Technical colleges are starting to buy robot training cells through public tenders, and I want us in that market with a six-axis collaborative arm, 1,500 a year. It stands on a cart beside trainees with no fence, so it has to meet ISO 10218-1. Lots go mostly on price: parts and assembly must stay under €7,000 an arm. Colleges have no robot fitters, so a faulty joint should come off and go back as one tested unit, with hand tools.

It carries 5 kg, with the load's centre up to 75 mm out from the tool face on the tool's axis. It reaches 850 mm from the base axis with the tool pointing straight down at cart-top level. Repeatability is ±0.1 mm. Every joint does 180°/s, and its drive and wiring allow a full turn each way from zero; if the links or the cart get in the way sooner, that's acceptable. The arm weighs 21 kg at most and is sealed to IP54. When the emergency stop cuts the supply, it must hold itself up. Our control box gives it 48 V, 200 W typical, and an RS-485 pair. The cart has four M8 holes on a 132 mm circle and two 8 mm dowels on the same circle, midway between bolts; keep the foot within 170 mm across. The tool face is ISO 9409-1-50-4-M6, with an 8-pole M8 socket beside it giving 12 or 24 V at 0.6 A. Buyers check each arm with a laser tracker at handover, so include something to hold the tracker's target, which slides into a 32 mm bore, is 40 mm long and brings its own fixing.

We do turning, milling, assembly and testing here. Around us we have foundries, moulders, sheet-metal shops, forges, extruders, platers, spring makers, rubber firms and board assemblers, plus the usual bearing, gear and motor suppliers.

# The design

**What the reach and the load ask of each axis**

The links are 425 and 392.25 mm long, and the wrist adds 94.65 mm. The tool runs 109.15 mm beside the base axis. At 850 mm with the tool down, the two links must span √(850² − 109.15²) − 94.65 = 748 mm. They can span 817 mm, so the elbow is still bent.

I size the shoulder for the arm stretched level. The payload lies at most 1,001 mm out, 817 mm of links and 184 mm of wrist. It asks 49 N × 1.001 m = 49 N m, and the arm's own mass brings that to an estimated 106 N m. The elbow sees about 45 N m. At wrist 1 the load sits √(94.65² + 157.3²) = 184 mm off the axis, which makes 9 N m, or about 10 with the wrist's own mass. The base lifts nothing, but accelerates about 9 kg m², and its own rotor adds some 3 through the gear. With 67 N m it reaches 180°/s in 12 × 3.14 / 67 = 0.6 s.

**Two joint sizes, used three times each**

One size throughout would mean one set of tools. But a large joint weighs an estimated 3.7 kg and a small one 1.2 kg. Large wrists would add 7.5 kg, taking the arm past 26 kg, and put some 60 N m more on the shoulder. That exceeds its 150 N m peak. Six tailored sizes would need six sets of dies, which the price can't carry. So base, shoulder and elbow share a 116 mm barrel, and the wrists a 75 mm one. Each size is made 4,500 times a year.

Every joint is a T: output at one end, service cap at the other, and a side port for its neighbour. The forearm passes beside the upper arm with 121.35 − 43 − 37.5 = 41 mm between the tubes, which leaves room for fingers, but not the 100 mm that a hand needs, so the control must limit the force there too. The wrists lie almost in line with the upper tube, however, so the elbow folds only to about ±160°.

**Gears without play, motors with a hole**

At 918 mm from the base axis, 0.1 mm is 0.37 arcminutes. A planetary gear with one arcminute of play would give 0.27 mm, and no gravity takes up play at the base. I use bought strain wave sets, sizes 25 and 14, with crossed roller bearings that carry the next link. With the flexspline held, the ratio is 101, so 180°/s asks 3,030 rpm of the motor.

| Joint | Worst steady load | Gear life rating | Gear average limit | Gear peak | Motor, times 101 |
|---|---|---|---|---|---|
| Shoulder | 106 N m | 67 | 108 | 150 | 141 |
| Wrist 1 | 10 N m | 7.8 | 11 | 28 | 42 |

Both exceed the life rating in the worst pose and by estimate stay under the average limit, the shoulder only just. A larger gear would add mass and cost to all three large joints, but must come if the weighed parts ask more than 108 N m. An arm held stretched and loaded all day shortens its gears' life; the hours left must be worked out and put to the buyer. With the gear's friction, lifting asks 11 A × 0.135 = 1.49 N m of the shoulder's motor, above its rated 1.4, so its heating must be calculated.

Frameless motors sit on hollow shafts. A 19-bit encoder on each output resolves 2π × 918 / 524,288 = 0.011 mm at the tool, and an optical disc on each motor shaft serves the drive.

**A full turn without slip rings**

Six slip rings would cost money and wear. Since travel is one turn each way, the wires simply twist inside a steel tube on each joint's axis. In the large joints the straight stretch is about 122 mm, so it twists 360 / 0.122 = 2,950° per metre, and the AWG22 wire bears 2,990. The small joints ask 3,640 of AWG26, which bears 3,950. The slack loop beyond takes some of the twist. Thicker wire would not bear it, so each pole is two AWG22 wires as far as wrist 1. A strain relief in the cover plate holds one end of the twisting run, and a tie or clip the other.

**Holding the arm when the supply goes**

A bought friction brake in every joint strains the price. Instead a spring lifts a pin between the three arms of a spring-steel star on the motor shaft, and a solenoid holds the pin down while there is power. The star is clamped between friction linings. The large one slips at 2 N m, or 1.5 at worst; 1.5 × 101 = 152 N m at the joint still holds 106. Slipping also spares the gear when the brake falls in at speed.

The price of this is a small drop. The shaft may turn up to 120° before an arm meets the pin, which is 1.2° at the joint and 20 mm at the tool from the shoulder alone. The elbow can add 11 mm, and wrist 1 about 3 mm. Together that is 34 mm, enough to crush a hand under the tool or its load. If the brake falls in at full speed, the shoulder may slip on by 12 × 3.14² / 2 / (152 − 106) = 1.3 rad at worst, so the clutch must grip harder, within what gear and seam bear. Before release, the control box must be changed to keep up the 48 V at every stop, and when the mains fails, until the drives have let the arm down on its pins slowly and with limited force; a timer must cut it even if a drive fails to do so. A torn cable or a blown fuse still drops the arm at once, so a label on the forearm tube, 80 by 52 mm, warns people to keep their hands from under the load. How long the lowering takes, how much force it may use and what store feeds it without mains have still to be worked out; the model lacks this change to the control box and its timer.

**Seams that open with a spanner**

An outside bolting flange would widen a 116 mm barrel to at least 132 mm. Instead, hexagon screws preset in one half pass through keyholes in the other; a 9° or 12° twist brings them home. They are tightened through a gap of 4 or 4.5 mm, which rings then close. Ten M4 at 2.4 N m give about 3,000 N each, so friction holds 10 × 3,000 × 0.15 × 0.0505 = 227 N m against the 150 N m peak. But the brake's clutch may slip only at 2.6 × 101 = 263 N m, so the seam needs stronger screws or a key. The upper tube's flanges use ordinary screws, since their heads stand outside the tube.

At the turning seams a PTFE ring covers the screws, and a rubber ring stretched over it touches the housing only with a greased lip. A foam gasket seals each cap.

**Tubes sized by sag**

The upper tube is 86 mm outside with a 5 mm wall. Its second moment is 1.05 million mm⁴, so with the arm level and the tool down its bending adds 0.09 mm of sag at the tool under 49 N. The forearm tube, 75 × 3 mm, adds 0.04 mm. Both are 6061-T6, bonded over 20 mm laps and pinned so that the parallel axes stay parallel. Welding would distort the bored ends.

**How the pieces are made at 1,500 arms**

At 4,500 of each size, milling housings from solid would turn most of the metal into chips. They are die-cast in A380, with three slides, 1.1 to 1.8° of draft inside and 0.6 mm of stock on machined seats. Caps are moulded in PC-ABS.

The elbow's hollow reducing bend can't release straight slides, so it is gravity die cast in A356 round a sand core. Flanges are turned in aluminium, which suits their round seats. Cover plates and brake stars are laser-cut, and the two arm tubes are extruded.

Gears, motors, bearings, encoders, seals and solenoids are bought. Each joint has its own drive board. In the large joints the power switches pass their heat through soft pads to bosses on the bearing carrier. With 60 °C inside, I estimate 94 °C at the switches.

**Building and mending it**

Each joint is built and tested as a unit, then the arm goes together from the base upward. Wrist 1 goes on the forearm first, so that its wires can be tied in the elbow's neck while that is open. To change a joint, take off the caps, unplug the boards, open the strain reliefs, cut the wire ties, slide the rings aside, take out the alignment screws and loosen the seam screws. At the upper tube the seam screws come right out; at the other seams a twist frees the joint. The plugs draw out through the cable tubes or the side ports.

**Check against the brief**

- Reach, 850 mm with the tool down: met, with 69 mm of link length in hand.
- Payload, 5 kg at 75 mm: not shown; by estimate it is within the gears' average limits, with only 2 N m in hand at the shoulder, so the parts must be weighed; gear life to be tested.
- Repeatability, ±0.1 mm: to be tested.
- Speed, 180°/s: the motors generate 35 V and 22 V of the 48 V, before their windings' drop. Lifting the full load at full stretch and full speed takes 106 × 3.14 = 333 W at the joint, before losses, above the typical 200 W. With the gear's friction it is 1.49 × 317 = 472 W, or 9.8 A; the control box's peak and the 8 A slow fuses must be checked for that. To be tested under load.
- Full turn each way: the drives allow it; for the wiring it isn't shown, with only 1% in hand on the large joints' straight wires, so their twisting life is to be tested, and the stretch lengthened if they fail. There are no end stops, so a control fault could overtwist them; the control must remember the turn through a power cut, as the output encoders read only one. The links would stop the elbow at about ±160°; the control must stop it some 15° sooner, to leave 100 mm for a hand.
- Mass, 21 kg: met by estimate, 18.8 kg with the target adapter.
- Foot, 170 mm: met, 149 mm, or 169 mm over the cable's bend relief on one side.
- Cart pattern, tool face, and target holder with a 32 mm bore, 42 mm deep: met.
- Tool socket, 12 or 24 V at 0.6 A: provided; output to be tested.
- 48 V and RS-485: met; typical power to be tested.
- Holding without supply: missed as it stands. The arm holds at rest, but only after the drop described above, which endangers hands until the stop is changed, and even then if a cable tears or a fuse blows; the slow set-down with 5 kg at full stretch, also with the mains pulled, and, once clutch and seam are strengthened, the blow and the slip when a brake falls in at full speed are to be tested.
- Joint exchange with hand tools: met.
- IP54: to be tested; the couplings' metal faces have no seal in the model, and must get a ring or sealant if they leak.
- ISO 10218-1: missed as it stands, since the drop can crush a hand. With the stop changed, a torn cable or a blown fuse still drops the arm, and only the label guards against that; the risk assessment must show whether it is enough. The rest is to be tested. The folding elbow could trap a hand between wrist and upper arm, so the control must stop them 100 mm apart, and limit the force there to the 140 N that ISO/TS 15066 allows on a hand; neither limit is in the model yet.
- €7,000: not costed; suppliers' quotes and assembly times must confirm it before the dies are ordered. Two joint sizes, cast housings, twisting wires and the pin brake serve it.

design.py (build123d, millimetres) builds the pieces and their assembly, and ends with product, the parts list, where each made piece names the folder of its shop programs. Its other words: bodies: what moves as one, the first standing still; joins: how the copies of a body hold; joints: a tree, each at 0 in the pose drawn; stops: copies that meet at the end of a range; couples: gears, screws, belts and cables; followers: pushed along until they touch; springs: their two ends; order: each copy with the way it comes from, and how far; show: about six seconds of the product at work; stands: false if it is held, hung or bolted down; mounted: what a wall, door or bench holds; part_of: the larger machine; yearly: how many are made in a year; spec: the ratings, loads, sizes and flows of such a product; drives: what moves each axis; tools: tool points with their payload; harnesses: wires and cables with their ends, holds and runs, cut to length. Part 1 of 3:

FILE: design.py
"""Six-axis collaborative arm, 5 kg payload, 850 mm reach: three large and three small joint modules, linked by two tubes."""

import math
from collections import defaultdict
from functools import cache

from build123d import *


# ---------------------------------------------------------------- axes
SHOULDER_HEIGHT, UPPER_ARM, FOREARM = 89.2, 425, 392.25
WRIST_OFFSET, WRIST_STEP, TOOL_REACH = 109.15, 94.65, 82.3
POSE = {"base": 180, "shoulder": -10.5, "elbow": -35.5, "wrist 1": 54, "wrist 2": 96, "wrist 3": -90}  # turn of each seam
BASE_TURN = -90  # the base cable leaves at the back
TRAVEL, SPEED = 360, 180  # degrees each way, degrees a second
RATIO = 101  # flexspline held, circular spline out

# ---------------------------------------------------------------- shared by both joint sizes
PITCH = {2: 0.4, 3: 0.5, 4: 0.7, 6: 1, 8: 1.25}  # ISO 261 coarse threads
CLEAR = {2: 2.4, 3: 3.4, 4: 4.5, 6: 6.6, 8: 8.5}  # clearance holes
LEAD_IN = 0.5  # chamfer of bores and spigots
EDGE = 0.3  # broken edge
SLIP, BOND, GRIP = 0.04, 0.06, 0.02  # on the diameter: play of a spigot, gap of a bonded seat, interference of a pressed one
STOCK = 0.6  # machining stock on the die castings
WALL_DRAFT, PORT_DRAFT, RIB_DRAFT = 1.3, 1.1, 1.8
RECESS, RECESS_PLAY = 6, 0.12  # depth of the recess that takes a flange's spigot, and its play on the diameter
SEAM_RELIEF = 0.2  # a flange bears only on the recess's floor, under its screws; its shoulder stands this far off the rim
ALIGN_Z, ALIGN_SPOT, ALIGN_FACE = 3.2, 6, 0.3  # alignment screw behind the seam; diameter and depth of its spot face
ALIGN_THREAD, CARRIER_THREAD, TOOL_THREAD = 5.5, 6.5, 4.2  # depths of blind threads
GREASE_D = 3 - PITCH[3]  # the alignment screw's tap drill runs on as the grease channel, to an upright outlet under the gear
O_RING_DEPTH, O_RING_WIDTH, BRIM_SEAT_W = 0.75, 1.35, 10  # an O-ring's groove, in cords; width of the step that takes the brim's ring
RING_T, RING_SLIT = 1.5, 1  # wall of the slide ring and the flat ring; the slide ring's slit
RING_STRETCH = 0.6  # of a flat ring, on the radius; the large moulding strays by 0.35 and the small by 0.25
RING_PLAY, SEAT_OVER = 0.1, 0.8  # the slide ring closes on its groove's inner wall, with this play outside; a washer's seat is this much wider than its keyhole
# The flat ring turns with the flange, by its stretch and its dry foot. Only its greased lip touches the housing, with 4 to 10 N, and drags under 0.2 N m
RING_LIP, RING_LIP_W, RING_FOLD, RING_PRESS, RING_LEAN = 1.6, 1.2, 0.7, 0.3, 40  # the lip: fitted height, width, room to fold, how far it is bent, and its angle
RING_LEDGE, RING_CLEAR = 0.8, 0.3  # the ledge over the slide ring that carries the lip; the band stands clear of the housing
RING_SEAT_R, RING_BEAD = 35, 0.4  # the forearm's seam doesn't turn: its ring is stretched onto a step, and a bead on each edge is squeezed flat
RIB_T, RIB_DROP = 1.6, 5  # rib's tip, and how far it ends below the carrier
PILOT_H = 2.8  # the gear set's brim is centred over this height
LAND = 1  # between the front bearing and its seal
SPIGOT_H = 1.5  # carrier's spigot in the stator bore
LEAD_NOTCH = 12  # width of the carrier's notch for the motor leads
TIE_HOLE, TIE_BRIDGE = 3, 1.5  # hole for a cable tie, and the bridge that it leaves at the carrier's flat
STEADY_T, STEADY_L = 1, 10  # wrapped bush to ISO 3547 in the motor shaft, which centres the cable tube's free end
MOTOR_SLOTS, MOTOR_POLES, AIR_GAP, MAGNET_OVER = 18, 20, 0.6, 2

# Brake; heights are above the carrier's top. The spring lifts pin and plunger with 0.4 N, and the solenoid holds them down against 1.1 N
# It is sized for falling in at 3030 rpm: one tapered arm stops the large star's own 0.1 J at 1170 of its 1400 MPa, and strikes the pin with 700 N.
# That presses the bush's edge with 160 of 250 MPa, and the mouth of its seat with 190 of 385 MPa; the small star's blow is half as hard.
PIN_D, PIN_GUIDE, PIN_HEAD_D, PIN_HEAD_H, PIN_STEM_D, PIN_TOP = 5, 6.4, 9, 2, 2.5, 8
PIN_BUSH_D, PIN_BUSH_L, PIN_BUSH_SEAT, PIN_BUSH_STOP = 7, 8, 5.5, 6.5  # the pin's lined bush stands up inside the spring; the hole under its seat
SPRING_D, SPRING_WIRE, SPRING_COILS, SPRING_FREE, SPRING_FITTED = 8.2, 0.4, 2, 6.8, 2.8
STROKE, WAVE_PRESS = 2.5, 0.1
STAR_Z, STAR_T, STAR_ARMS, STAR_REACH, STAR_TIP_W, SHIM_T = 5.4, 1, 3, 2.3, 2.5, 1  # reach: how far an arm overlaps the pin's head
LINING_T, LINING_FRICTION = 0.5, 0.4  # the star slips between two linings; a flat on the shaft drives the shims behind them
SOLENOID = (8, 10, 15)  # frame: radial, across, high
SOLENOID_LEGS = [(x, y) for x in (-2.5, 2.5) for y in (-4.5, 4.5)]

# Board, encoders and cover plate
BOARD_POST, PLATE_POST, POST_AF, POST_STUD = 10, 15, 5.5, 6
BOARD_T, PLATE_T, EAR_R = 1.6, 1.5, 3.7
PAD_HOLE, PIN_HOLE = 1, 3.4  # board holes for soldered legs and for the brake pin's stem
BRACKET_T, BRACKET_R = 3, 2
READER = (11, 22, 6.5)  # optical reader: radial, across, high
READER_LAP, READER_SCREWS = 4, [(6.5, -8), (6.5, 8)]  # how far it reaches over the disc; its screws
BRACKET_SCREW = (6.5, 0)
READER_PINS = [(13.5, 2.54 * (k - 1.5)) for k in range(4)]
DISC_Z, DISC_T = 5, 0.5  # code disc above the board
LINES_AN_INCH = 180  # on the tracks of both discs, 2 inside the rim, so that one reader suits both
HUB_H, HUB_WALL = 4, 3  # both encoder hubs slide on their shafts until the gap is set, and a set screw fixes each
BUSH_WALL, BUSH_L = 1, 3  # wire bush in the output flange; its bore is the cable tube's, so that the plugs pass
RELIEF_TAIL, RELIEF_BARB, RELIEF_PLAY = 3.6, 0.5, 0.1  # split bush that clamps the wires and snaps into the cover plate
JAW_T, JAW_BITE = 1.2, 0.15  # its jaw, and the share of the bundle by which that presses in
SIGHT_WEB = 1.5  # closes the bush's seat toward the sight hole; it lies under the bush's head
# Two bosses of the large carrier rise outside the star, and take the heat of the six switches through soft gap pads
SINK_R, SINK_X, SINK_Y, GAP_PAD_T, GAP_PAD_FITTED, GAP_PAD_INSET = 37, 25.5, 42, 4, 3.5, 0.5
SINK_H = BOARD_POST - GAP_PAD_FITTED
MAGNET_T, MAGNET_GAP, HEAD_T, HEAD_SPAN, HEAD_SCREW = 2, 0.4, 2.5, 50, 16  # output encoder: ring, air gap, read head and its angles

# Caps
CAP_WALL, CAP_FLOOR, BEAD, BEAD_H, POCKET_D, PANEL = 2.2, 2, 1.5, 3.2, 6.6, 0.6
CAP_GAP, REBATE = 0.5, 0.6  # the bead stands off the rim; the rebate under it reaches this far past the barrel
GASKET_T, GASKET_FITTED, GASKET_W = 3, 2, 3.2  # foam, squeezed by a third when the cap's bosses meet their posts


class Large:
    """Base, shoulder and elbow. Origin in the middle of the T, z toward the cap, x toward the port."""

    name = "Large"
    r, out, port = 58, 65.35, 70.5  # barrel and port radius; output seam and port seam from the origin
    rim, gap = 2.5, 4  # bright rim of the output flange; spanner gap under the flat ring
    bend = 58.85  # barrel and port flow together as two pipe bends of this radius
    mouth_z, slant = 38, 22  # the slanted rim under the cap
    cap_top, cap_dome, cap_edge, cap_r = 66.5, 700, 11, 57.8
    cap_tip, cap_taper, cap_lean = 6, 3, 2  # the crown falls toward the deep side and the wall leans away from it
    panels, notch = [], 12  # the screws' pockets run out through the cap's edge
    spigot_r, hub_r, head_sink_d = 56, 45, 8  # output flange, and its counterbores for the spline screws
    screw, screw_r, screw_places, screw_l = 4, 50.5, 12, 16  # coupling: the two places in line with the barrel stay empty
    screw_af, screw_head, washer_d, washer_t = 7, 2.8, 8, 0.8
    keyhole_d, twist, outlet_d, outlet_r = 8.8, 9, 4, 31  # the grease channel's outlet lies inside the O-ring
    port_room_r, port_room_x, boss_r = 55.3, 20, 3.5
    # strain wave set, size 25
    gear_r, gear_z, brim_t, race_h, race_r = 55, -22, 3.3, 18.7, 44
    spline_r, spline_z, spline_h, teeth_r = 42.5, -56, 10, 31.5
    gear_screws, gear_screw_r, gear_screw_l = 12, 51, 30
    spline_screws, spline_screw_r, spline_screw_l, web_t = 16, 38.5, 30, 11
    brim_ring, spline_ring = (92, 1.5), (68, 1)  # O-rings, bore and cord, inside both screw circles
    # frameless motor 85 x 13
    stator_r, stack_z, stack_h, winding_h, stator_bore_r, stator_rim, rotor_bore_r = 42.5, -6, 13, 5.5, 31.5, 2.2, 25.5
    # shaft, bearings 6805, lip seals and cable tube
    bore_d, nose_d, cam_d, track_d, journal_d, shoulder_d, brake_d, tube_d = 13, 20, 22, 24, 25, 28, 20, 12
    bearing, bearing_d, bearing_w, inner_ring_d, land_d = "6805", 37, 7, 28.8, 30
    seal_d, nose_seal_d, seal_w = 32, 26, 4
    preload, preload_newtons = (36.6, 31, 0.4, 1.7), 50  # wave washers: outside, inside, sheet, fitted height; force of each
    # The star slips at 2 N m (1.5 to 2.6 over the tolerances): the loaded shoulder asks 1.05 at most, and the gear bears 2.8 for a moment.
    clutch, clutch_newtons, clutch_washers = (28, 20.3, 0.3, 1.2), 70, 3  # each is pressed in by 1 mm
    shim_d, flat = 28, 1
    clip_t, clip_groove_d, clip_lug, clip_back = 1.2, 19, 4, 2.6  # DIN 471
    # inside of the housing
    boss_z, web_z, floor_z, wall_r = -29.5, -17.5, -15, 53.4
    ribs = [way * (52.5 + 15 * k) for way in (1, -1) for k in (0, 1, 2, 3, 4, 5, 8)]
    carrier_z, carrier_t, carrier_r, carrier_x, carrier_y, carrier_lip = 17, 5, 53, 47, 45.5, 1.5
    carrier_screws, carrier_screw_r, tie_y = (30, 150, 210, 330), 49.5, 19
    posts, post_r, cap_posts, cap_post = (50, 130, 230, 310), 48, (50, 310), 10
    pin_angle, pin_r, arm_w, arm_blend = 150, 38, 13, 10  # the star's arms taper from this width on the axis
    sinks = (0, 180)
    board_r, board_x, board_y, board_hole_r = 52.5, 45.5, 41.5, 14.5
    disc_r, disc_lines, reader_angle = 25, 1024, 180
    magnet_r, magnet_bore_r, head_angle = 19.5, 10, 240
    relief = (10, 9, 13, 4.8, 3)  # strain relief: hole, across its flats, head, head's height, bundle
    sight_d, key_angle = 14, 255  # sight hole over the encoders; where a key reaches the hubs
    # The two power sockets have one row and two, so that their leads can't be swapped round the fuse.
    sockets = {"port power": ("Nano4 row", 38, 13, 180), "tube power": ("Nano4", 38, -12.5, 180), "port bus": ("PH2", 37, 23, 90), "tube bus": ("GH2", 37, -23, 90),
               "motor": ("MR30", 38, 0, 90), "encoder": ("SH4", -40, -23, 60)}
    # wiring: how far the wires pass the board's flat, where the link wires do, and free lengths
    lead_gap, fork_y, motor_wire, motor_lead, encoder_lead, tie_lead, port_leads, tube_leads = 4, 10, "AWG16 PTFE", (25, 44), 35, 23, (44, 28), (53, 60)
    # The gear is rated for its life at 2000 rpm, and may average 108 N m. Lifting the level arm with its payload asks 106 N m and 11 A,
    # which leads, plug and bridge bear without end; holding it asks 1.05 N m of the motor at most. At 11 A the gap pads take 7 of the board's 9 W:
    # with 60 C in the joint the switches reach 94 C, the bus plugs and the cans 82 C, and the thermistor beside the switches reads 78 C.
    rated, peak, motor_torque, phase_amps, fuse_amps = 67, 150, 1.4, 11, 8


class Small:
    """The three wrist joints; the names mean what they do in Large."""

    name = "Small"
    r, out = 37.5, 48.4
    port = WRIST_STEP - out
    rim, gap = 2, 4.5
    bend = 39.5
    mouth_z, slant = 26.5, 20
    cap_top, cap_dome, cap_edge, cap_r = 56.5, 400, 8, 37.7
    cap_tip, cap_taper, cap_lean = 0, 1.5, 0
    panels, notch = [(140, 14, 43), (180, 9, 50)], 0  # raised panels on the cap's deep side: angle, width, top
    spigot_r, hub_r, head_sink_d = 35.7, 27, 6.5
    screw, screw_r, screw_places, screw_l = 3, 31, 10, 14
    screw_af, screw_head, washer_d, washer_t = 5.5, 2, 6, 0.5
    keyhole_d, twist, outlet_d, outlet_r = 7, 12, 3, 16
    port_room_r, port_room_x, boss_r = 33.8, 20, 3.2
    # strain wave set, size 14
    gear_r, gear_z, brim_t, race_h, race_r = 35, -17.5, 2.4, 14.1, 26.5
    spline_r, spline_z, spline_h, teeth_r = 25, -41, 6, 18
    gear_screws, gear_screw_r, gear_screw_l = 8, 32, 25
    spline_screws, spline_screw_r, spline_screw_l, web_t = 8, 22, 20, 10
    brim_ring, spline_ring = (57, 1), (36.8, 0.8)
    # frameless motor 50 x 14
    stator_r, stack_z, stack_h, winding_h, stator_bore_r, stator_rim, rotor_bore_r = 25, -9.5, 14, 4, 17.5, 1.6, 13
    # shaft, bearings 6803, lip seals and cable tube
    bore_d, nose_d, cam_d, track_d, journal_d, shoulder_d, brake_d, tube_d = 11.2, 14, 14.5, 16, 17, 19.4, 15, 10
    bearing, bearing_d, bearing_w, inner_ring_d, land_d = "6803", 26, 5, 19.9, 21
    seal_d, nose_seal_d, seal_w = 24, 20, 3
    preload, preload_newtons = (25.6, 21.4, 0.3, 1.4), 40
    clutch, clutch_newtons, clutch_washers = (22, 15.2, 0.25, 1), 45, 1
    shim_d, flat = 21, 0.6
    clip_t, clip_groove_d, clip_lug, clip_back = 1, 14.3, 3.6, 2.2
    # inside of the housing
    boss_z, web_z, floor_z, wall_r = -25, -14.5, -11.5, 34
    ribs = [90, 180, 270]
    carrier_z, carrier_t, carrier_r, carrier_x, carrier_y, carrier_lip = 11, 4.5, 33.6, 28, 32, 1.2
    carrier_screws, carrier_screw_r, tie_y = (45, 135, 225, 315), 30.5, 15.5
    posts, post_r, cap_posts, cap_post = (60, 180, 300), 30, (60, 180, 300), 6
    pin_angle, pin_r, arm_w, arm_blend = 225, 20.5, 7, 5
    sinks = ()
    board_r, board_x, board_y, board_hole_r = 33.8, 29.5, 33, 12
    disc_r, disc_lines, reader_angle = 15, 580, 115
    magnet_r, magnet_bore_r, head_angle = 14.5, 6.5, 280
    relief = (8, 7.3, 11, 3.6, 2)
    sight_d, key_angle = 10, 195
    sockets = {"port power": ("Nano4", 21.5, 11.2, 180), "tube power": ("Nano2", 24.5, -11.5, 0), "port bus": ("PH2", 20.5, 18.8, 0), "tube bus": ("GH2", 17.2, -12.5, 90),
               "motor": ("VH3", 21.5, 0, 90), "encoder": ("SH4", 0, -29, 0)}
    lead_gap, fork_y, motor_wire, motor_lead, encoder_lead, tie_lead, port_leads, tube_leads = 2.9, 7, "AWG22 silicone", (23, 39), 18, 23, (32, 26), (38, 36)
    # The gear may average 11 N m, which is 5 kg at 85 from the tool face; the payload falls as it lies further out.
    rated, peak, motor_torque, phase_amps, fuse_amps = 7.8, 28, 0.42, 2.2, 2


for j in (Large, Small):  # heights that follow from the sizes above
    j.end_z = -j.out + j.rim + j.gap
    j.well_z = j.rim - j.washer_t  # the coupling screws' washers lie sunk in the flange, so a spanner has the whole gap
    j.slide_h = j.washer_t + j.gap - RING_LIP - RING_LEDGE
    j.race_z = j.gear_z - j.brim_t - j.race_h
    j.seat_z = j.spline_z + j.out  # the circular spline's seat, from the output seam
    j.cam_z, j.cam_top = j.spline_z + 1, j.spline_z + j.spline_h + 3
    j.front_z = j.boss_z + j.seal_w + LAND
    j.deck_z = j.carrier_z + j.carrier_t
    j.rear_z = j.deck_z - j.carrier_lip - j.preload[3] - j.bearing_w
    j.clutch_z = j.deck_z + STAR_Z - LINING_T - SHIM_T
    j.clip_z = j.deck_z + STAR_Z + STAR_T + LINING_T + 2 * SHIM_T + j.clutch[3] + (j.clutch_washers - 1) * j.clutch[2]
    j.board_z = j.deck_z + BOARD_POST
    j.board_top = j.board_z + BOARD_T
    j.disc_z = j.board_top + DISC_Z
    j.shaft_top = j.disc_z + DISC_T
    j.plate_z = j.board_top + PLATE_POST
    j.magnet_z = j.plate_z - HEAD_T - MAGNET_GAP - MAGNET_T
    j.tube_z = j.spline_z - j.web_t + 1
    j.bush_z = -j.out - RECESS
    j.tube_l = j.magnet_z + MAGNET_T - j.tube_z
    j.ground_d = j.tube_d - SLIP  # the cable tube is ground under the steady bush's bore, so that it runs free, warm too
    j.screw_angles = [360 * k / j.screw_places for k in range(j.screw_places) if k % (j.screw_places // 2)]
    j.gear_angles, j.spline_angles = ([360 * (k + 0.5) / count for k in range(count)] for count in (j.gear_screws, j.spline_screws))
    j.shank_l = j.screw_l - j.washer_t  # below the captive washer
    j.thread_l = j.shank_l - RECESS - j.well_z + 1.5 * PITCH[j.screw] + 0.1

# ---------------------------------------------------------------- base, tubes and tool flange
BASE_R, BASE_H, BASE_RIM, BASE_CONE = 74.5, SHOULDER_HEIGHT - Large.out, 12, 18
BASE_FLAT, BASE_RAISED = 10.5, 36  # height of the two bolt flats; half the width of the cone that stays between them
FLAT_BREAK = 116  # degrees of each flat's outer edge that are broken; the cutter runs out short of the cone
BASE_ROOM_R, BASE_LEDGE, BASE_POCKET_R, BASE_FLOOR = 45, 11, 37, 2.4  # the cable's plug lies in a pocket that leaves a ledge opposite the cable
INLET_R = BASE_ROOM_R - 0.5  # the pocket's wall at the cable
LEDGE_SCREWS, LEDGE_THREAD, LUG_T = {"earth": (30, -22), "clip": (37.5, 0)}, 6.5, 0.8  # M4 screws on the ledge, x away from the cable
CLIP_BORE, CLIP_W, CLIP_T, CLIP_REACH = 3.2, 8, 1, 7.5
BOLT_D, BOLT_R, BOLT_ANGLES, DOWEL_D, DOWEL_DEEP = 8, 66, (45, 135, 225, 315), 8, 8
CABLE_ANGLE, CABLE_Z, CABLE_D, SLEEVE_D, SLEEVE_OUT, SLEEVE_IN = 165, 7, 6.2, 8, 20, 6.5
SLEEVE_SQUEEZE, CLAMP_D, CLAMP_W, CLAMP_T = 0.25, 7.8, 5, 0.5  # an ear clamp crimps the sleeve onto the cable, and a pull bears on the wall
UPPER_R, UPPER_BORE_R, TUBE_FLANGE_T, TUBE_COLLAR = 43, 38, 4, 2.5
TUBE_LAP, LAP_CUT, GLUE_LINE = 20, 0.5, 0.12  # each tube end is bored true over this lap, bonded on a spigot and butted against a shoulder
UPPER_START = TUBE_FLANGE_T + TUBE_COLLAR
UPPER_L = UPPER_ARM - 2 * Large.port - 2 * UPPER_START
FORE_R, FORE_BORE_R, FORE_COLLAR = 37.5, 34.5, 2
# A pin at each of the four bonds sets the shoulder, elbow and wrist 1 axes parallel.
TUBE_PIN_D, TUBE_PIN_L, TUBE_PIN_R = 2, 8, 41  # in the upper tube's end faces
FORE_PIN_D, FORE_PIN_L, FORE_PIN_Z = 3, 6, 6  # through the forearm's wall into blind holes
FORE_SPIGOT_R, FORE_SPIGOT_BORE_R = FORE_BORE_R + LAP_CUT - GLUE_LINE, 29
FORE_BACK = Large.port + WRIST_STEP - WRIST_OFFSET  # forearm's centre line behind the elbow's seam
ELBOW_X, ELBOW_END_R = 62, 39.3  # the shoulder that the forearm meets
ELBOW_COLLAR, ELBOW_WALL, ELBOW_RING_R, ELBOW_RING_H = 8, 4.5, 45.5, 13
MOUNT_H, MOUNT_W, MOUNT_L, MOUNT_SLOT = 3.5, 5, 14, (1.5, 3.5)  # tie mount, bonded in the elbow's neck
FORE_START = Small.rim + Small.gap + FORE_COLLAR
FORE_L = FOREARM - Small.port - FORE_START - ELBOW_X
LABEL_L, LABEL_SPAN, LABEL_T = 80, 80, 0.2  # warning label on the forearm tube: length, degrees that it wraps, and sheet
TOOL_L = TOOL_REACH - Small.out
ISO_SPIGOT_D, ISO_SPIGOT_H, ISO_RECESS_D, ISO_RECESS_H = 63, 6.5, 31.5, 6.5  # ISO 9409-1-50-4-M6
ISO_R, ISO_THREAD_L, ISO_DOWEL_D, ISO_DOWEL_DEEP = 25, 8, 6, 6.5
TOOL_ROOM_R, TOOL_LEDGE_R, TOOL_LEDGE_Z, TOOL_FLOOR_Z = 27, 19, -19, -22.5
TOOL_BOARD_R, TOOL_SCREW_R, TOOL_SCREWS = 26.5, 23, (90, 180, 270)
SOCKET_Z, SOCKET_FLAT, SOCKET_FACE = -12.2, 10, 1  # M8 tool socket, IEC 61076-2-104; width and depth of the flat that it stands on
TOOL_SOCKETS = {"port power": ("PH2 side", -3, 13, -90), "port bus": ("GH2 side", -4, -13, -90), "tool": ("GH8 side", 7, 0, 90)}
TOOL_TIE_X, TOOL_TIE_Y = -14, 3  # two holes in the tool board take a cable tie
REFS = {"port power": "J1", "tube power": "J2", "port bus": "J3", "tube bus": "J4", "motor": "J5", "encoder": "J6", "tool": "J2"}
ADAPTER_R, ADAPTER_L, ADAPTER_T, ADAPTER_PILOT, ADAPTER_NEST_R, ADAPTER_SINK_D = 35, 48, 6, 4, 16, 11

# Every screw and post inside a joint goes in with medium thread locker.
SET_SCREW, TUBE_SCREW_L = (2, 3), 18
SCREWS = {"Carrier screw": ("ISO4762", 3, 10), "Button screw": ("ISO7380", 3, 6), "Long cap screw": ("ISO7380", 3, 8), "Reader screw": ("ISO4762", 2, 10),
          "Encoder screw": ("ISO4762", 2, 4), "Tool board screw": ("ISO4762", 2, 5), "Adapter screw": ("ISO4762", 6, 12),
          "Ledge screw": ("ISO4762", 4, 6)}


# ---------------------------------------------------------------- sketch helpers
UP = (Align.CENTER, Align.CENTER, Align.MIN)
DOWN = (Align.CENTER, Align.CENTER, Align.MAX)
OUTWARD, INWARD = (Align.MIN, Align.CENTER), (Align.MAX, Align.CENTER)
FLIP = Rot(180, 0, 0)


def tan(angle):
    return math.tan(math.radians(angle))


def polar(r, angle):
    return r * math.cos(math.radians(angle)), r * math.sin(math.radians(angle))


def spaced(count, start=0):
    return [start + 360 * k / count for k in range(count)]


def around(r, angles, z=0):
    return [Rot(0, 0, a) * Pos(r, 0, z) for a in angles]


def chamfered(profile):
    """The corners of a turned profile; a third number at a corner is its chamfer."""
    points = []
    for k, corner in enumerate(profile):
        if len(corner) == 2:
            points.append(corner)
            continue
        for other in (profile[k - 1], profile[(k + 1) % len(profile)]):
            share = corner[2] / math.dist(corner[:2], other[:2])
            points.append(tuple(c + (o - c) * share for c, o in zip(corner[:2], other)))
    return points


def half_section(profile, rounds=(), radius=1):
    """The sketch of a profile of (radius, z), to revolve about z."""
    with BuildSketch(Plane.XZ) as sketch:
        Polygon(*chamfered(profile), align=None)
        if rounds:
            fillet([sketch.vertices().sort_by_distance((*p, 0))[0] for p in rounds], radius)
    return sketch.sketch


def band(inner, outer, low, high):
    return [(inner, low), (outer, low), (outer, high), (inner, high)]


def outer_break(r, size=EDGE):
    """The sketch that breaks the edge of a round face on z = 0, to revolve about z."""
    return half_section([(r - 2 * size, size), (r + size, -2 * size), (r + size, size)])


def broken_mouth(d, size=EDGE):
    """Breaks the edge of a hole's mouth at the current locations."""
    Cone(d / 2, d / 2 + size, size, align=DOWN, mode=Mode.SUBTRACT)


def drill_depth(d, thread):
    return thread + 2.5 * PITCH[d]


def tapped_hole(d, thread):
    """A blind tapped hole, down from the current locations."""
    Cylinder(d / 2, thread, align=DOWN, mode=Mode.SUBTRACT)
    Cylinder((d - PITCH[d]) / 2, drill_depth(d, thread), align=DOWN, mode=Mode.SUBTRACT)


def mouth(j, lift=0):
    """The plane of the slanted rim, lifted along its normal."""
    return Plane(Pos(0, 0, j.mouth_z) * Rot(0, -j.slant, 0)).offset(lift)


def port(j):
    """The seam at a module's port: z points out of it, x to the alignment screw."""
    return Location(Plane((j.port, 0, 0), x_dir=(0, 0, 1), z_dir=(1, 0, 0)))


def radial(r, z, angle=0):
    """A place on a round wall, with z pointing outward."""
    return Rot(0, 0, angle) * Pos(r, 0, z) * Rot(0, 90, 0)


def coupling_recess(j, seam=Location()):
    """The tapped half of a coupling: recess, screw holes, and the alignment screw's hole."""
    recess = [(0, -RECESS), (j.spigot_r, -RECESS), (j.spigot_r, -EDGE), (j.spigot_r + EDGE, 0), (0, 0)]
    revolve(seam * half_section(recess), seam.z_axis, mode=Mode.SUBTRACT)
    with Locations(*[seam * at for at in around(j.screw_r, j.screw_angles, -RECESS)]):
        tapped_hole(j.screw, j.thread_l)
    with Locations(seam * radial(j.r - ALIGN_FACE, -ALIGN_Z)):
        Cylinder(ALIGN_SPOT / 2, 2, align=UP, mode=Mode.SUBTRACT)
        Cylinder(CLEAR[3] / 2, 3, align=DOWN, mode=Mode.SUBTRACT)


def coupling_spigot(j):
    return [(j.spigot_r - RECESS_PLAY / 2, -RECESS, LEAD_IN), (j.spigot_r - RECESS_PLAY / 2, SEAM_RELIEF), (j.r, SEAM_RELIEF, EDGE)]


def alignment_thread(j):
    with Locations(radial(j.spigot_r, -ALIGN_Z)):
        tapped_hole(3, ALIGN_THREAD)


def washer_seats(j):
    with BuildSketch(Plane.XY.offset(j.well_z)) as sketch:
        with Locations(*around(0, j.screw_angles)):
            SlotArc(Edge.make_circle(j.screw_r, start_angle=0, end_angle=j.twist), j.keyhole_d + SEAT_OVER)
    return sketch.sketch


def spline_groove(j):
    """Inner and outer radius, floor and top of the O-ring's groove in the output flange."""
    bore, cord = j.spline_ring
    return bore / 2, bore / 2 + O_RING_WIDTH * cord, j.seat_z - O_RING_DEPTH * cord, j.seat_z


def brim_seat(j):
    """The same for the step in the housing's shoulder, whose wall backs its O-ring."""
    bore, cord = j.brim_ring
    return bore / 2 + cord - BRIM_SEAT_W, bore / 2 + cord, j.gear_z, j.gear_z + O_RING_DEPTH * cord


def keyholes(j):
    with BuildSketch(Plane.XY.offset(-RECESS)) as sketch:
        with Locations(*around(0, j.screw_angles)):
            SlotArc(Edge.make_circle(j.screw_r, start_angle=0, end_angle=j.twist), CLEAR[j.screw])
            with Locations(polar(j.screw_r, j.twist)):
                Circle(j.keyhole_d / 2)
    return sketch.sketch


# ---------------------------------------------------------------- housing
@cache
def tee(j, reach):
    """The housing's skin, with its three ends run out to reach."""
    with BuildPart() as body:
        with BuildSketch(Plane.XZ):  # flat cheeks between the two bends
            with BuildLine():
                RadiusArc((0, j.bend), (j.bend, 0), -j.bend)
                RadiusArc((j.bend, 0), (0, -j.bend), -j.bend)
                Line((0, -j.bend), (0, j.bend))
            make_face()
        extrude(amount=j.r, both=True)
        for way in (1, -1):
            with BuildSketch(Plane.XY.offset(way * j.bend)):
                Circle(j.r)
                split(bisect_by=Plane.YZ)
            revolve(axis=Axis((j.bend, 0, way * j.bend), (0, -way, 0)), revolution_arc=90)
        with BuildSketch():  # back of the barrel
            Circle(j.r)
            split(bisect_by=Plane.YZ, keep=Keep.BOTTOM)
        extrude(amount=j.bend, both=True)
        for end in (Plane.XY, -Plane.XY, Plane.YZ):
            with BuildSketch(Plane(end.z_dir * j.bend, x_dir=(0, 1, 0), z_dir=end.z_dir)):
                Circle(j.r)
            extrude(amount=reach - j.bend)
    return body.part


@cache
def gear_room(j):
    """What the die's slide at the output end forms."""
    low, shoulder, web, hub = j.end_z - 4, j.gear_z - STOCK, brim_seat(j)[3] - STOCK, j.bearing_d / 2 + 2.3
    step, wall = j.gear_z - PILOT_H, j.gear_r - STOCK
    seat, middle = j.front_z - LAND - STOCK, j.front_z - LAND / 2
    profile = [(0, low), (j.gear_r + 0.3 + (step - low) * tan(PORT_DRAFT), low), (j.gear_r + 0.3, step - LEAD_IN), (wall + 0.1, step + LEAD_IN), (wall, shoulder),
               (j.race_r + 1, shoulder), (j.race_r, web), (hub + 0.5, web), (hub, j.boss_z), (j.seal_d / 2 - 0.4, j.boss_z), (j.seal_d / 2 - 0.7, seat),
               (j.land_d / 2 - 0.4, seat), (j.land_d / 2 - STOCK, middle), (0, middle)]
    with BuildPart() as room:
        revolve(half_section(profile, [(wall, shoulder), (hub + 0.5, web), (hub, j.boss_z)]), Axis.Z)
    return room.part


def wall_radius(j, z):
    return j.wall_r + (z - j.floor_z) * tan(WALL_DRAFT)


@cache
def motor_room(j):
    """What the slide at the cap end forms: the motor tube, and the ribs that tie it to the wall."""
    top, seat, middle, high = j.carrier_z + STOCK, j.front_z + STOCK, j.front_z - LAND / 2, j.r + 10
    well, root = j.stator_r - j.stator_rim + 0.3, j.stator_r + 2.6 + (top - j.floor_z) * tan(RIB_DRAFT)
    profile = [(0, middle), (j.land_d / 2 - STOCK, middle), (j.land_d / 2 - 0.4, seat), (j.bearing_d / 2 - 0.9, seat),
               (j.bearing_d / 2 - 0.4, j.web_z), (well, j.web_z),
               (j.stator_r - 0.4, top), (j.stator_r + 2.6, top), (root, j.floor_z), (j.wall_r, j.floor_z), (wall_radius(j, high), high), (0, high)]
    with BuildPart() as room:
        revolve(Rot(0, 0, j.carrier_screws[0] + 1) * half_section(profile, [(well, j.web_z), (root, j.floor_z), (j.wall_r, j.floor_z)], 1.4), Axis.Z)
        for angles, width, tip in ((j.ribs, RIB_T, j.carrier_z - RIB_DROP), (j.carrier_screws, 5.5, top)):
            with BuildSketch(Plane.XY.offset(tip)):
                with Locations(*around(j.stator_r + 1.6, angles)):
                    Rectangle(j.r - j.stator_r, width, align=OUTWARD)
            extrude(amount=tip - j.floor_z + 1, dir=(0, 0, -1), taper=-RIB_DRAFT, mode=Mode.SUBTRACT)
    return room.part


@cache
def port_room(j):
    """What the slide in the port forms: it opens into the ribbed room, for the wires."""
    deep, floor, high = j.port - j.port_room_x, STOCK - RECESS, j.r + 10
    lean = (deep + floor) * tan(PORT_DRAFT)
    profile = [(0, -deep), (j.port_room_r - lean, -deep), (j.port_room_r, floor), (j.spigot_r - STOCK, floor), (j.spigot_r - 0.3, 2 * STOCK), (0, 2 * STOCK)]
    barrel = [(0, -j.out), (j.gear_r + 2.2, -j.out), (j.gear_r + 2.2, j.floor_z - 1), (j.gear_r + 1.2, j.floor_z + 0.8),
              (wall_radius(j, j.floor_z + 1.5), j.floor_z + 1.5), (wall_radius(j, high), high), (0, high)]
    with BuildPart() as room:
        revolve(port(j) * half_section(profile), Axis.X)
        with BuildSketch(Plane(port(j)).offset(floor)):  # bosses for the coupling screws, tied to the wall
            with Locations(*around(j.screw_r + 3, j.screw_angles)):
                SlotCenterToCenter(6, 2 * j.boss_r)
        extrude(amount=deep + floor, dir=(-1, 0, 0), taper=-PORT_DRAFT, mode=Mode.SUBTRACT)
        revolve(Rot(0, 0, 180) * half_section(barrel), Axis.Z, mode=Mode.SUBTRACT)
    return room.part


def housing(j):
    stator, bearing, seal = j.stator_r + BOND / 2, (j.bearing_d + BOND / 2) / 2, j.seal_d / 2
    bores = [
        band(j.race_r - 1, j.gear_r + SLIP / 2, j.end_z, j.gear_z), band(*brim_seat(j)),
        [(0, j.boss_z), (seal + LEAD_IN, j.boss_z), (seal, j.boss_z + LEAD_IN), (seal, j.front_z - LAND), (j.land_d / 2, j.front_z - LAND),
         (j.land_d / 2, j.front_z),
         (bearing, j.front_z), (bearing, j.web_z - LEAD_IN), (bearing + LEAD_IN, j.web_z), (0, j.web_z)],
        [(0, j.stack_z), (stator, j.stack_z), (stator, j.carrier_z - LEAD_IN), (stator + LEAD_IN, j.carrier_z), (j.carrier_r + 0.4, j.carrier_z),
         (j.carrier_r + 0.4, j.deck_z), (0, j.deck_z)],
    ]
    with BuildPart() as body:
        add(tee(j, 2 * j.r))
        split(bisect_by=mouth(j), keep=Keep.BOTTOM)
        split(bisect_by=Plane.XY.offset(j.end_z))
        split(bisect_by=Plane.YZ.offset(j.port), keep=Keep.BOTTOM)
        for room in (gear_room, motor_room, port_room):
            add(room(j), mode=Mode.SUBTRACT)
        for bore in bores:
            revolve(half_section(bore), Axis.Z, mode=Mode.SUBTRACT)
        with Locations(*around(j.gear_screw_r, j.gear_angles, j.gear_z)):
            Cylinder(j.screw / 2, j.floor_z - j.gear_z + 2, align=UP, mode=Mode.SUBTRACT)
        with Locations(*around(j.carrier_screw_r, j.carrier_screws, j.carrier_z)):
            tapped_hole(3, CARRIER_THREAD)
        coupling_recess(j, port(j))
    return body.part


# ---------------------------------------------------------------- cap and gasket
def cap_cone(j, inset):
    """The cap's drafted wall, run out above and below."""
    lean = 40 * tan(j.cap_taper)
    with BuildPart() as cone:
        with Locations(Pos(j.r * tan(j.slant) * tan(j.cap_taper), 0, j.mouth_z) * Rot(0, j.cap_lean, 0)):
            Cone(j.cap_r - inset + lean, j.cap_r - inset - lean, 80)
    return cone.part


def cap_dome(j, inset):
    crown = Pos(0, 0, j.cap_top) * Rot(0, -j.cap_tip, 0)
    reach = 1.5 * j.r
    brim = (reach, -inset - reach**2 / (2 * j.cap_dome))
    with BuildPart() as dome:
        add(cap_cone(j, inset))
        with BuildSketch(Plane(crown * Plane.XZ.location)):
            with BuildLine():
                Bezier((0, -inset), (reach / 2, -inset), brim)
                Polyline(brim, (reach, j.r), (0, j.r), (0, -inset))
            make_face()
        revolve(axis=crown.z_axis, mode=Mode.SUBTRACT)
        fillet([e for e in dome.faces().filter_by(GeomType.CONE).edges() if e.geom_type == GeomType.BSPLINE], j.cap_edge - inset)
    return dome.part


def cap_seats(j):
    """Where the cap's bosses stand: on a post, or on the cover plate itself."""
    return [Rot(0, 0, a) * Pos(j.post_r, 0, j.plate_z + PLATE_T + j.cap_post * (a in j.cap_posts)) for a in j.posts]


@cache
def cap_skin(j):
    with BuildPart() as skin:
        Cylinder(j.r + BEAD, 2 * j.r, align=UP)  # bead round the rim
        split(bisect_by=mouth(j, CAP_GAP + BEAD_H), keep=Keep.BOTTOM)
        fillet(skin.faces().sort_by(Axis.Z)[-1].edges(), 0.6)
        add(cap_dome(j, 0))
        for angle, width, top in j.panels:
            with BuildPart():
                with BuildSketch(Plane.YZ.rotated((0, 0, angle))) as face:
                    Trapezoid(width + 2 * top * tan(2), top, 88, align=(Align.CENTER, Align.MIN))
                    fillet(face.vertices().group_by(Axis.Y)[-1], 2)
                extrude(amount=2 * j.r)
                add(cap_dome(j, -PANEL), mode=Mode.INTERSECT)
        split(bisect_by=mouth(j, CAP_GAP))
        with Locations(*cap_seats(j)):
            Cylinder(CLEAR[3] / 2, CAP_FLOOR, align=UP, mode=Mode.SUBTRACT)
        for seat in cap_seats(j):
            with BuildSketch(Plane(seat).offset(CAP_FLOOR)):
                Circle(POCKET_D / 2)
                if j.notch:
                    Rectangle(j.notch, POCKET_D, align=OUTWARD)
            extrude(amount=15, taper=-2, mode=Mode.SUBTRACT)
    return skin.part


@cache
def cap_room(j):
    with BuildPart() as room:
        Cylinder(j.r + REBATE, 2 * j.r, align=UP)  # rebate for the gasket
        split(bisect_by=mouth(j, GASKET_FITTED), keep=Keep.BOTTOM)
        add(cap_dome(j, CAP_WALL))
        for seat in cap_seats(j):  # each boss is tied to the wall
            with BuildSketch(Plane(seat)):
                SlotCenterPoint((5, 0), (0, 0), POCKET_D + 2.8)
            extrude(amount=15, taper=-2, mode=Mode.SUBTRACT)
    return room.part


def cap(j):
    with BuildPart() as shell:
        add(cap_skin(j))
        add(cap_room(j), mode=Mode.SUBTRACT)
    return shell.part


def gasket_axes(j):
    """Half axes of the gasket's outer and inner ellipse."""
    return [(r / math.cos(math.radians(j.slant)), r) for r in (j.r, j.r - GASKET_W)]


def gasket(j):
    outer, inner = gasket_axes(j)
    with BuildPart() as ring:
        with BuildSketch():
            Ellipse(*outer)
            Ellipse(*inner, mode=Mode.SUBTRACT)
        extrude(amount=GASKET_T)
    return ring.part


# ---------------------------------------------------------------- turned pieces of a joint
def turned(profile):
    with BuildPart() as body:
        revolve(half_section(profile), Axis.Z)
    return body.part


def flange_profile(j):
    """Origin on the seam, z toward the gear."""
    seal, bore, liner = j.seat_z - j.seal_w, j.tube_d / 2 - 1, j.tube_d / 2 - 1 + BUSH_WALL + BOND / 2
    pilot, tube, stop = j.spline_r + SLIP / 2, j.ground_d / 2 - GRIP, j.tube_z + j.out
    return [(bore, BUSH_L - RECESS), (liner, BUSH_L - RECESS), (liner, -RECESS, EDGE), *coupling_spigot(j), (j.r, j.rim, EDGE),
            (j.hub_r, j.rim), (j.hub_r, j.seat_z + 2, EDGE),
            (pilot, j.seat_z + 2, LEAD_IN), (pilot, j.seat_z), (j.nose_seal_d / 2, j.seat_z, LEAD_IN), (j.nose_seal_d / 2, seal),
            (tube, seal, EDGE), (tube, stop), (bore, stop)]


def slide_groove(j):
    """Its inner wall stands between the washers' seats: it centres the slide ring, and bears the flat ring's pull."""
    return j.r - 2 * RING_T, j.r - RING_T + RING_PLAY, j.well_z, j.rim


def grease_holes(j):
    """The radial channel and its upright outlet: mouth, diameter and depth of each."""
    return [(radial(j.spigot_r, -ALIGN_Z), GREASE_D, j.spigot_r - j.outlet_r - j.outlet_d / 3),
            (Pos(j.outlet_r, 0, j.seat_z), j.outlet_d, j.seat_z + ALIGN_Z + GREASE_D / 2 + 0.1)]


def output_flange(j):
    with BuildPart() as flange:
        revolve(half_section(flange_profile(j)), Axis.Z)
        for groove in (slide_groove, spline_groove):
            revolve(half_section(band(*groove(j))), Axis.Z, mode=Mode.SUBTRACT)
        extrude(washer_seats(j), amount=j.washer_t, mode=Mode.SUBTRACT)
        extrude(keyholes(j), amount=RECESS + j.rim, mode=Mode.SUBTRACT)
        with Locations(*[at * FLIP for at in around(j.spline_screw_r, j.spline_angles, -RECESS)]):
            CounterBoreHole(CLEAR[j.screw] / 2, j.head_sink_d / 2, RECESS + j.seat_z - j.web_t)
        alignment_thread(j)
        for at, d, deep in grease_holes(j):
            with Locations(at):
                Cylinder(d / 2, deep, align=DOWN, mode=Mode.SUBTRACT)
    return flange.part


def shaft_profile(j):
    """From the gear end: seal track, cam seat, seal track, journal, rotor hub, journal, brake and encoder seat. Each ring passes clear over the seats before its own."""
    low, hub_low, hub_top = j.spline_z - j.seal_w + 0.6, j.stack_z - MAGNET_OVER, j.stack_z + j.stack_h + MAGNET_OVER
    cam, journal, shoulder, hub, brake = (j.cam_d + 2 * GRIP) / 2, (j.journal_d + GRIP / 2) / 2, j.shoulder_d / 2, j.rotor_bore_r - BOND / 2, (j.brake_d - SLIP) / 2
    steady, track = j.tube_d / 2 + STEADY_T, j.track_d / 2
    return [(j.bore_d / 2, low), (j.nose_d / 2, low, LEAD_IN), (j.nose_d / 2, j.cam_z), (cam, j.cam_z + 1), (cam, j.cam_top), (track, j.cam_top, EDGE),
            (track, j.front_z - LAND), (journal, j.front_z), (journal, j.front_z + j.bearing_w), (shoulder, j.front_z + j.bearing_w), (shoulder, hub_low - 1.5),
            (hub + 1.2, hub_low - 1.5, EDGE), (hub + 1.2, hub_low), (hub, hub_low),
            (hub, hub_top, LEAD_IN), (shoulder, hub_top), (shoulder, j.rear_z), (journal, j.rear_z), (journal, j.clutch_z, EDGE),
            (brake, j.clutch_z), (brake, j.shaft_top, LEAD_IN), (steady, j.shaft_top, EDGE), (steady, j.shaft_top - STEADY_L), (j.bore_d / 2, j.shaft_top - STEADY_L)]


def motor_shaft(j):
    with BuildPart() as shaft:
        revolve(half_section(shaft_profile(j)), Axis.Z)
        revolve(half_section(band(j.clip_groove_d / 2, j.brake_d, j.clip_z - 0.1, j.clip_z + j.clip_t)), Axis.Z, mode=Mode.SUBTRACT)  # DIN 471 groove
        with BuildSketch(Plane.XY.offset(j.clutch_z)):  # flat that drives the friction shims
            with Locations((j.brake_d / 2 - j.flat, 0)):
                Rectangle(j.brake_d, j.brake_d, align=OUTWARD)
        extrude(amount=j.shaft_top - j.clutch_z, mode=Mode.SUBTRACT)
    return shaft.part


def carrier_profile(j):
    spigot, step, boss, lip = j.stator_r + (BOND - SLIP) / 2, j.carrier_z - SPIGOT_H, j.bearing_d / 2 + 3, j.deck_z - j.carrier_lip
    seat = (j.bearing_d + SLIP / 2) / 2  # the rear bearing slides here, under its wave washer
    return [(seat, j.rear_z, LEAD_IN), (boss, j.rear_z, EDGE), (boss, step), (spigot, step, EDGE), (spigot, j.carrier_z),
            (j.carrier_r, j.carrier_z, EDGE),
            (j.carrier_r, j.deck_z, EDGE), (j.shoulder_d / 2, j.deck_z, EDGE), (j.shoulder_d / 2, lip), (seat, lip)]


def winding_r(j):
    return (j.stator_r - j.stator_rim + j.stator_bore_r + 1.3) / 2


def notch_x(j):
    return winding_r(j) + LEAD_NOTCH / 2 - 3.5


def tie_hole(j):
    return Pos(j.carrier_x - TIE_BRIDGE - TIE_HOLE / 2, j.tie_y)


def sink_outline(inset=0):
    with BuildSketch() as outline:
        Rectangle(2 * (SINK_X - inset), SINK_Y - inset, align=(Align.CENTER, Align.MIN))
        Circle(SINK_R + inset, mode=Mode.SUBTRACT)
    return outline.sketch


def bearing_carrier(j):
    with BuildPart() as carrier:
        revolve(half_section(carrier_profile(j)), Axis.Z)
        with BuildSketch():  # three flats, and the notch for the motor leads
            with Locations((j.carrier_x, 0)):
                Rectangle(2 * j.r, 2 * j.carrier_y, align=INWARD)
            SlotCenterPoint((j.r, 0), (notch_x(j), 0), LEAD_NOTCH, mode=Mode.SUBTRACT)
        extrude(amount=j.deck_z, mode=Mode.INTERSECT)
        for angle in j.sinks:
            extrude(Rot(0, 0, angle) * Pos(0, 0, j.deck_z) * sink_outline(), amount=SINK_H)
        for r, angles, d in ((j.carrier_screw_r, j.carrier_screws, CLEAR[3]), (j.post_r, j.posts, 3), (j.pin_r, [j.pin_angle], PIN_BUSH_STOP)):
            with Locations(*around(r, angles)):
                Hole(d / 2)
        with Locations(Pos(0, 0, j.deck_z) * pin_place(j)):
            Cylinder(PIN_BUSH_D / 2, PIN_BUSH_SEAT, align=DOWN, mode=Mode.SUBTRACT)
        with Locations(tie_hole(j)):
            Hole(TIE_HOLE / 2)
    return carrier.part


def tube_profile(j):
    return [(*corner, EDGE) for corner in band(j.tube_d / 2 - 1, j.ground_d / 2, 0, j.tube_l)]


def disc_hub_profile(j):
    """Origin under the code disc."""
    r = j.brake_d / 2
    return [(r, -HUB_H), (r + HUB_WALL, -HUB_H), (r + HUB_WALL, 0, EDGE), (r + 1 - BOND / 2, 0), (r + 1 - BOND / 2, DISC_T), (r, DISC_T, EDGE)]


def ring_hub_profile(j):
    """Origin under the magnet ring."""
    r, seat, rim = j.tube_d / 2, j.magnet_bore_r - BOND / 2, j.magnet_bore_r + 2
    return [(r, -HUB_H), (rim, -HUB_H), (rim, 0, EDGE), (seat, 0), (seat, MAGNET_T, EDGE), (r, MAGNET_T, EDGE)]


def encoder_hub(profile):
    with BuildPart() as hub:
        revolve(half_section(profile), Axis.Z)
        with Locations(radial(0, -HUB_H / 2)):
            Cylinder(SET_SCREW[0] / 2, profile[2][0], align=UP, mode=Mode.SUBTRACT)
    return hub.part


def slide_ring_profile(j):
    return band(j.r - 2 * RING_T, j.r - RING_T, 0, j.slide_h)


def slide_ring(j):
    with BuildPart() as ring:
        revolve(half_section(slide_ring_profile(j)), Axis.Z)
        with Locations((j.r, 0)):
            Box(10, RING_SLIT, 3 * j.gap, mode=Mode.SUBTRACT)
    return ring.part


def flat_ring_profile(j):
    """Drawn free: the band reaches into the slide ring that stretches it, and the lip into the housing that bends it."""
    bore, outside, heel = j.r - RING_T - RING_STRETCH, j.r - 0.1, j.r - 2 * RING_T - RING_CLEAR
    root, rise, skirt = j.gap - RING_LIP, RING_LIP + RING_PRESS, heel + RING_LIP_W + RING_FOLD
    tip, eave = heel + rise * tan(RING_LEAN), outside - RING_CLEAR
    lip = [(heel + RING_LIP_W, root), (tip + RING_LIP_W / 2, root + rise - RING_LIP_W / 2), (tip, root + rise), (heel, root)]
    return [(bore, 0), (outside, 0), (outside, j.gap - RING_CLEAR), (eave, j.gap - RING_CLEAR), (skirt, root), *lip,
            (heel, root - RING_LEDGE), (bore, root - RING_LEDGE)]


def forearm_ring_profile():
    """Drawn free, like the other flat rings."""
    bore, outside, high = RING_SEAT_R - RING_STRETCH, Small.r - 0.1, Small.washer_t + Small.gap
    middle = (bore + outside) / 2
    bead = [(middle - 2 * RING_BEAD, 0), (middle - RING_BEAD / 2, RING_BEAD), (middle + RING_BEAD / 2, RING_BEAD), (middle + 2 * RING_BEAD, 0)]
    return [(bore, 0), *((r, -z) for r, z in bead), (outside, 0), (outside, high), *((r, high + z) for r, z in bead[::-1]), (bore, high)]


def pin_profile():
    """Origin on the carrier's top, with the brake released."""
    shank, head = (PIN_D - SLIP) / 2, SPRING_FITTED + PIN_HEAD_H
    return [(0, -PIN_GUIDE), (shank, -PIN_GUIDE, EDGE), (shank, SPRING_FITTED), (PIN_HEAD_D / 2, SPRING_FITTED), (PIN_HEAD_D / 2, head), (PIN_STEM_D / 2, head),
            (PIN_STEM_D / 2, PIN_TOP), (0, PIN_TOP)]


# ---------------------------------------------------------------- flat pieces of a joint
def brake_star(j):
    tip = j.pin_r - PIN_HEAD_D / 2 + STAR_REACH
    with BuildPart() as star:
        with BuildSketch() as outline:
            Circle(j.shim_d / 2)
            with PolarLocations(0, STAR_ARMS):
                Polygon((0, -j.arm_w / 2), (tip, -STAR_TIP_W / 2), (tip, STAR_TIP_W / 2), (0, j.arm_w / 2), align=None)
            fillet([v for v in outline.vertices() if math.hypot(v.X, v.Y) < tip], j.arm_blend)
            Circle(j.brake_d / 2 + 0.1, mode=Mode.SUBTRACT)
        extrude(amount=STAR_T)
    return star.part


def shim_bore(j):
    """Radius of a friction shim's bore, and the distance of its flat from the axis."""
    r = j.brake_d / 2 + 0.05
    return r, r - j.flat


def shim(j):
    bore, flat = shim_bore(j)
    with BuildPart() as ring:
        Cylinder(j.shim_d / 2, SHIM_T, align=UP)
        with BuildSketch():
            Circle(bore)
            split(bisect_by=Plane.YZ.offset(flat), keep=Keep.BOTTOM)
        extrude(amount=SHIM_T, mode=Mode.SUBTRACT)
    return ring.part

def reader_place(j):
    return Rot(0, 0, j.reader_angle) * Pos(j.disc_r - READER_LAP, 0, 0)


def pin_place(j):
    return Rot(0, 0, j.pin_angle) * Pos(j.pin_r, 0, 0)


def head_screws(j, angle=0):
    return around(j.magnet_r + 3.5, (angle - HEAD_SCREW, angle + HEAD_SCREW))


@cache
def make_gap_pad():
    with BuildPart() as pad:
        with BuildSketch():
            add(sink_outline(GAP_PAD_INSET))
            fillet(vertices(), 1)
        extrude(amount=GAP_PAD_T)
    return pad.part


def two_flats(d, flats):
    with BuildSketch() as outline:
        Circle(d / 2)
        Rectangle(flats, 2 * d, mode=Mode.INTERSECT)
    return outline.sketch


def plate_holes(j):
    hole, flats, *_ = j.relief
    extrude(two_flats(hole, flats), amount=PLATE_T, mode=Mode.SUBTRACT)
    with Locations((-(flats + j.sight_d) / 2 - SIGHT_WEB, 0)):
        Hole(j.sight_d / 2)
    with Locations(*around(j.post_r, j.posts)):
        Hole(CLEAR[3] / 2)
    with Locations(*head_screws(j, j.head_angle)):
        Hole(CLEAR[2] / 2)


@cache
def make_large_cover_plate():
    x, y = polar(Large.post_r, Large.posts[0])
    with BuildPart() as plate:
        with BuildSketch() as outline:
            Rectangle(2 * (x + EAR_R), 2 * (y + EAR_R))
            fillet(outline.vertices(), EAR_R)
            corners = outline.vertices()
            Polygon((40, -31), (40, 31), (25, 31), (29, 10), (29, -10), (25, -31), align=None, mode=Mode.SUBTRACT)  # over the plugs
            Polygon((-40, -14), (-28, -14), (-22, -9), (-22, 9), (-26, 13), (-26, 29), (-40, 29), align=None, mode=Mode.SUBTRACT)  # over reader and solenoid
            fillet([v for v in outline.vertices() if min(v.distance_to(c) for c in corners) > 1], 2)
            for way in (1, -1):  # tongues for cable ties
                with Locations(Pos(-19, way * 31.5) * Rot(0, 0, -way * 35)):
                    with BuildSketch(mode=Mode.PRIVATE) as slit:
                        SlotCenterToCenter(8, 6.2)
                        SlotCenterToCenter(8, 3, mode=Mode.SUBTRACT)
                        split(bisect_by=Plane.YZ.offset(2), keep=Keep.BOTTOM)
                    add(slit.sketch, mode=Mode.SUBTRACT)
        extrude(amount=PLATE_T)
        plate_holes(Large)
    return plate.part


@cache
def make_small_cover_plate():
    with BuildPart() as plate:
        with BuildSketch():
            Circle(Small.magnet_r + 9)
            with Locations(*around(Small.post_r / 2, Small.posts)):
                SlotCenterToCenter(Small.post_r, 2 * EAR_R)
            with Locations((14, 0)):  # over the plugs
                RectangleRounded(20, 32, 2, align=OUTWARD, mode=Mode.SUBTRACT)
            with Locations(pin_place(Small) * Pos(2, 0)):
                RectangleRounded(SOLENOID[0] + 6, SOLENOID[1] + 2, 1.5, mode=Mode.SUBTRACT)
            with Locations(reader_place(Small) * Pos(2, 0)):
                RectangleRounded(20, READER[1], 2, align=OUTWARD, mode=Mode.SUBTRACT)
        extrude(amount=PLATE_T)
        plate_holes(Small)
    return plate.part


@cache
def make_reader_bracket():
    with BuildPart() as bracket:
        with BuildSketch():
            RectangleRounded(*READER[:2], BRACKET_R, align=OUTWARD)
        extrude(amount=BRACKET_T)
        with Locations(*READER_SCREWS, BRACKET_SCREW):
            Hole(1)
    return bracket.part


def board_holes(j):
    """The unplated holes of a drive board: place and diameter."""
    return [*((at, 3.2) for at in around(j.post_r, j.posts)), *((reader_place(j) * Pos(*p), 2.2) for p in (*READER_SCREWS, BRACKET_SCREW)), (pin_place(j), PIN_HOLE)]


def drive_board(j):
    with BuildPart() as board:
        with BuildSketch():
            Circle(j.board_r)
            with Locations((j.board_x, 0)):  # the wires pass the flat on the port side
                Rectangle(2 * j.r, 2 * j.board_y, align=INWARD, mode=Mode.INTERSECT)
            Circle(j.board_hole_r, mode=Mode.SUBTRACT)
        extrude(amount=BOARD_T)
        for at, d in board_holes(j):
            with Locations(at):
                Hole(d / 2)
        with Locations(*[reader_place(j) * Pos(*p) for p in READER_PINS], *[pin_place(j) * Pos(*p) for p in SOLENOID_LEGS]):
            Hole(PAD_HOLE / 2)
    return board.part


# ---------------------------------------------------------------- base, tubes, elbow and tool flange
def recess_profile(j, z=0):
    return [(j.r, z, EDGE), (j.spigot_r, z, EDGE), (j.spigot_r, z - RECESS)]


def base_profile():
    return [(0, 0), (BASE_R, 0, LEAD_IN), (BASE_R, BASE_RIM), (Large.r, BASE_CONE), *recess_profile(Large, BASE_H), (BASE_ROOM_R, BASE_H - RECESS, LEAD_IN),
            (BASE_ROOM_R, BASE_LEDGE), (0, BASE_LEDGE)]


INLET = Rot(0, 0, CABLE_ANGLE - 180)  # x runs on from the cable's end
BASE_POCKET = INLET * Pos(BASE_POCKET_R - INLET_R, 0, BASE_FLOOR)
LEDGE = {name: INLET * Pos(*spot, BASE_LEDGE) for name, spot in LEDGE_SCREWS.items()}
FLAT_STARTS = spaced(2, 90 - FLAT_BREAK / 2)


@cache
def make_base_plate():
    with BuildPart() as base:
        revolve(half_section(base_profile()), Axis.Z)
        with BuildSketch(Plane.XY.offset(BASE_FLAT)):  # flats under the bolt heads
            Circle(BASE_R + 1)
            Circle(Large.r + 0.2, mode=Mode.SUBTRACT)
            Rectangle(3 * BASE_R, 2 * BASE_RAISED, mode=Mode.SUBTRACT)
            fillet([v for v in vertices() if math.hypot(v.X, v.Y) < BOLT_R], 5)
        extrude(amount=BASE_H, mode=Mode.SUBTRACT)
        for angle in FLAT_STARTS:
            revolve(Rot(0, 0, angle) * Pos(0, 0, BASE_FLAT) * outer_break(BASE_R), Axis.Z, FLAT_BREAK, mode=Mode.SUBTRACT)
        coupling_recess(Large, Pos(0, 0, BASE_H))
        with Locations(BASE_POCKET):
            Cylinder(BASE_POCKET_R, BASE_LEDGE - BASE_FLOOR, align=UP, mode=Mode.SUBTRACT)
        with Locations(*LEDGE.values()):
            tapped_hole(4, LEDGE_THREAD)
        with Locations(*around(BOLT_R, BOLT_ANGLES)):
            Hole(CLEAR[BOLT_D] / 2)
        with PolarLocations(BOLT_R, 2):
            Cylinder(DOWEL_D / 2, DOWEL_DEEP, align=UP, mode=Mode.SUBTRACT)
            Cylinder(DOWEL_D / 2 - 0.1, DOWEL_DEEP + 1, align=UP, mode=Mode.SUBTRACT)
        with Locations(radial(BASE_ROOM_R - 2, CABLE_Z, CABLE_ANGLE)):
            Cylinder(SLEEVE_D / 2, BASE_R, align=UP, mode=Mode.SUBTRACT)
    return base.part


def tube_flange_profile():
    lap, bore, top, collar = UPPER_BORE_R + LAP_CUT - GLUE_LINE, UPPER_BORE_R - 3, UPPER_START + TUBE_LAP, UPPER_R + TUBE_COLLAR
    return [(bore, -RECESS, 1), *coupling_spigot(Large), (Large.r, TUBE_FLANGE_T, 1), (collar, TUBE_FLANGE_T), (collar, UPPER_START, 1.5),
            (lap, UPPER_START), (lap, top, 1), (bore, top, LEAD_IN)]


TUBE_PINS = [Pos(TUBE_PIN_R, 0, 0) * FLIP, Pos(TUBE_PIN_R, 0, UPPER_L)]  # on the tube's two end faces, z pointing out of it
FLANGE_PIN = Pos(TUBE_PIN_R, 0, UPPER_START)


@cache
def make_tube_flange():
    with BuildPart() as flange:
        revolve(half_section(tube_flange_profile()), Axis.Z)
        with Locations(*around(Large.screw_r, Large.screw_angles)):
            Hole(CLEAR[Large.screw] / 2)
        alignment_thread(Large)
        with Locations(FLANGE_PIN):
            Hole(TUBE_PIN_D / 2, TUBE_PIN_L / 2)
    return flange.part


def link_tube_profile(r, bore, length):
    lap, deep = bore + LAP_CUT, TUBE_LAP + 1
    return [(lap, 0, LEAD_IN), (r, 0, EDGE), (r, length, EDGE), (lap, length, LEAD_IN), (lap, length - deep), (bore, length - deep - LAP_CUT),
            (bore, deep + LAP_CUT), (lap, deep)]


def upper_tube_profile():
    return link_tube_profile(UPPER_R, UPPER_BORE_R, UPPER_L)


def forearm_tube_profile():
    return link_tube_profile(FORE_R, FORE_BORE_R, FORE_L)


@cache
def make_upper_tube():
    with BuildPart() as tube:
        revolve(half_section(upper_tube_profile()), Axis.Z)
        with Locations(*TUBE_PINS):
            Hole(TUBE_PIN_D / 2, TUBE_PIN_L / 2 + 1)
    return tube.part
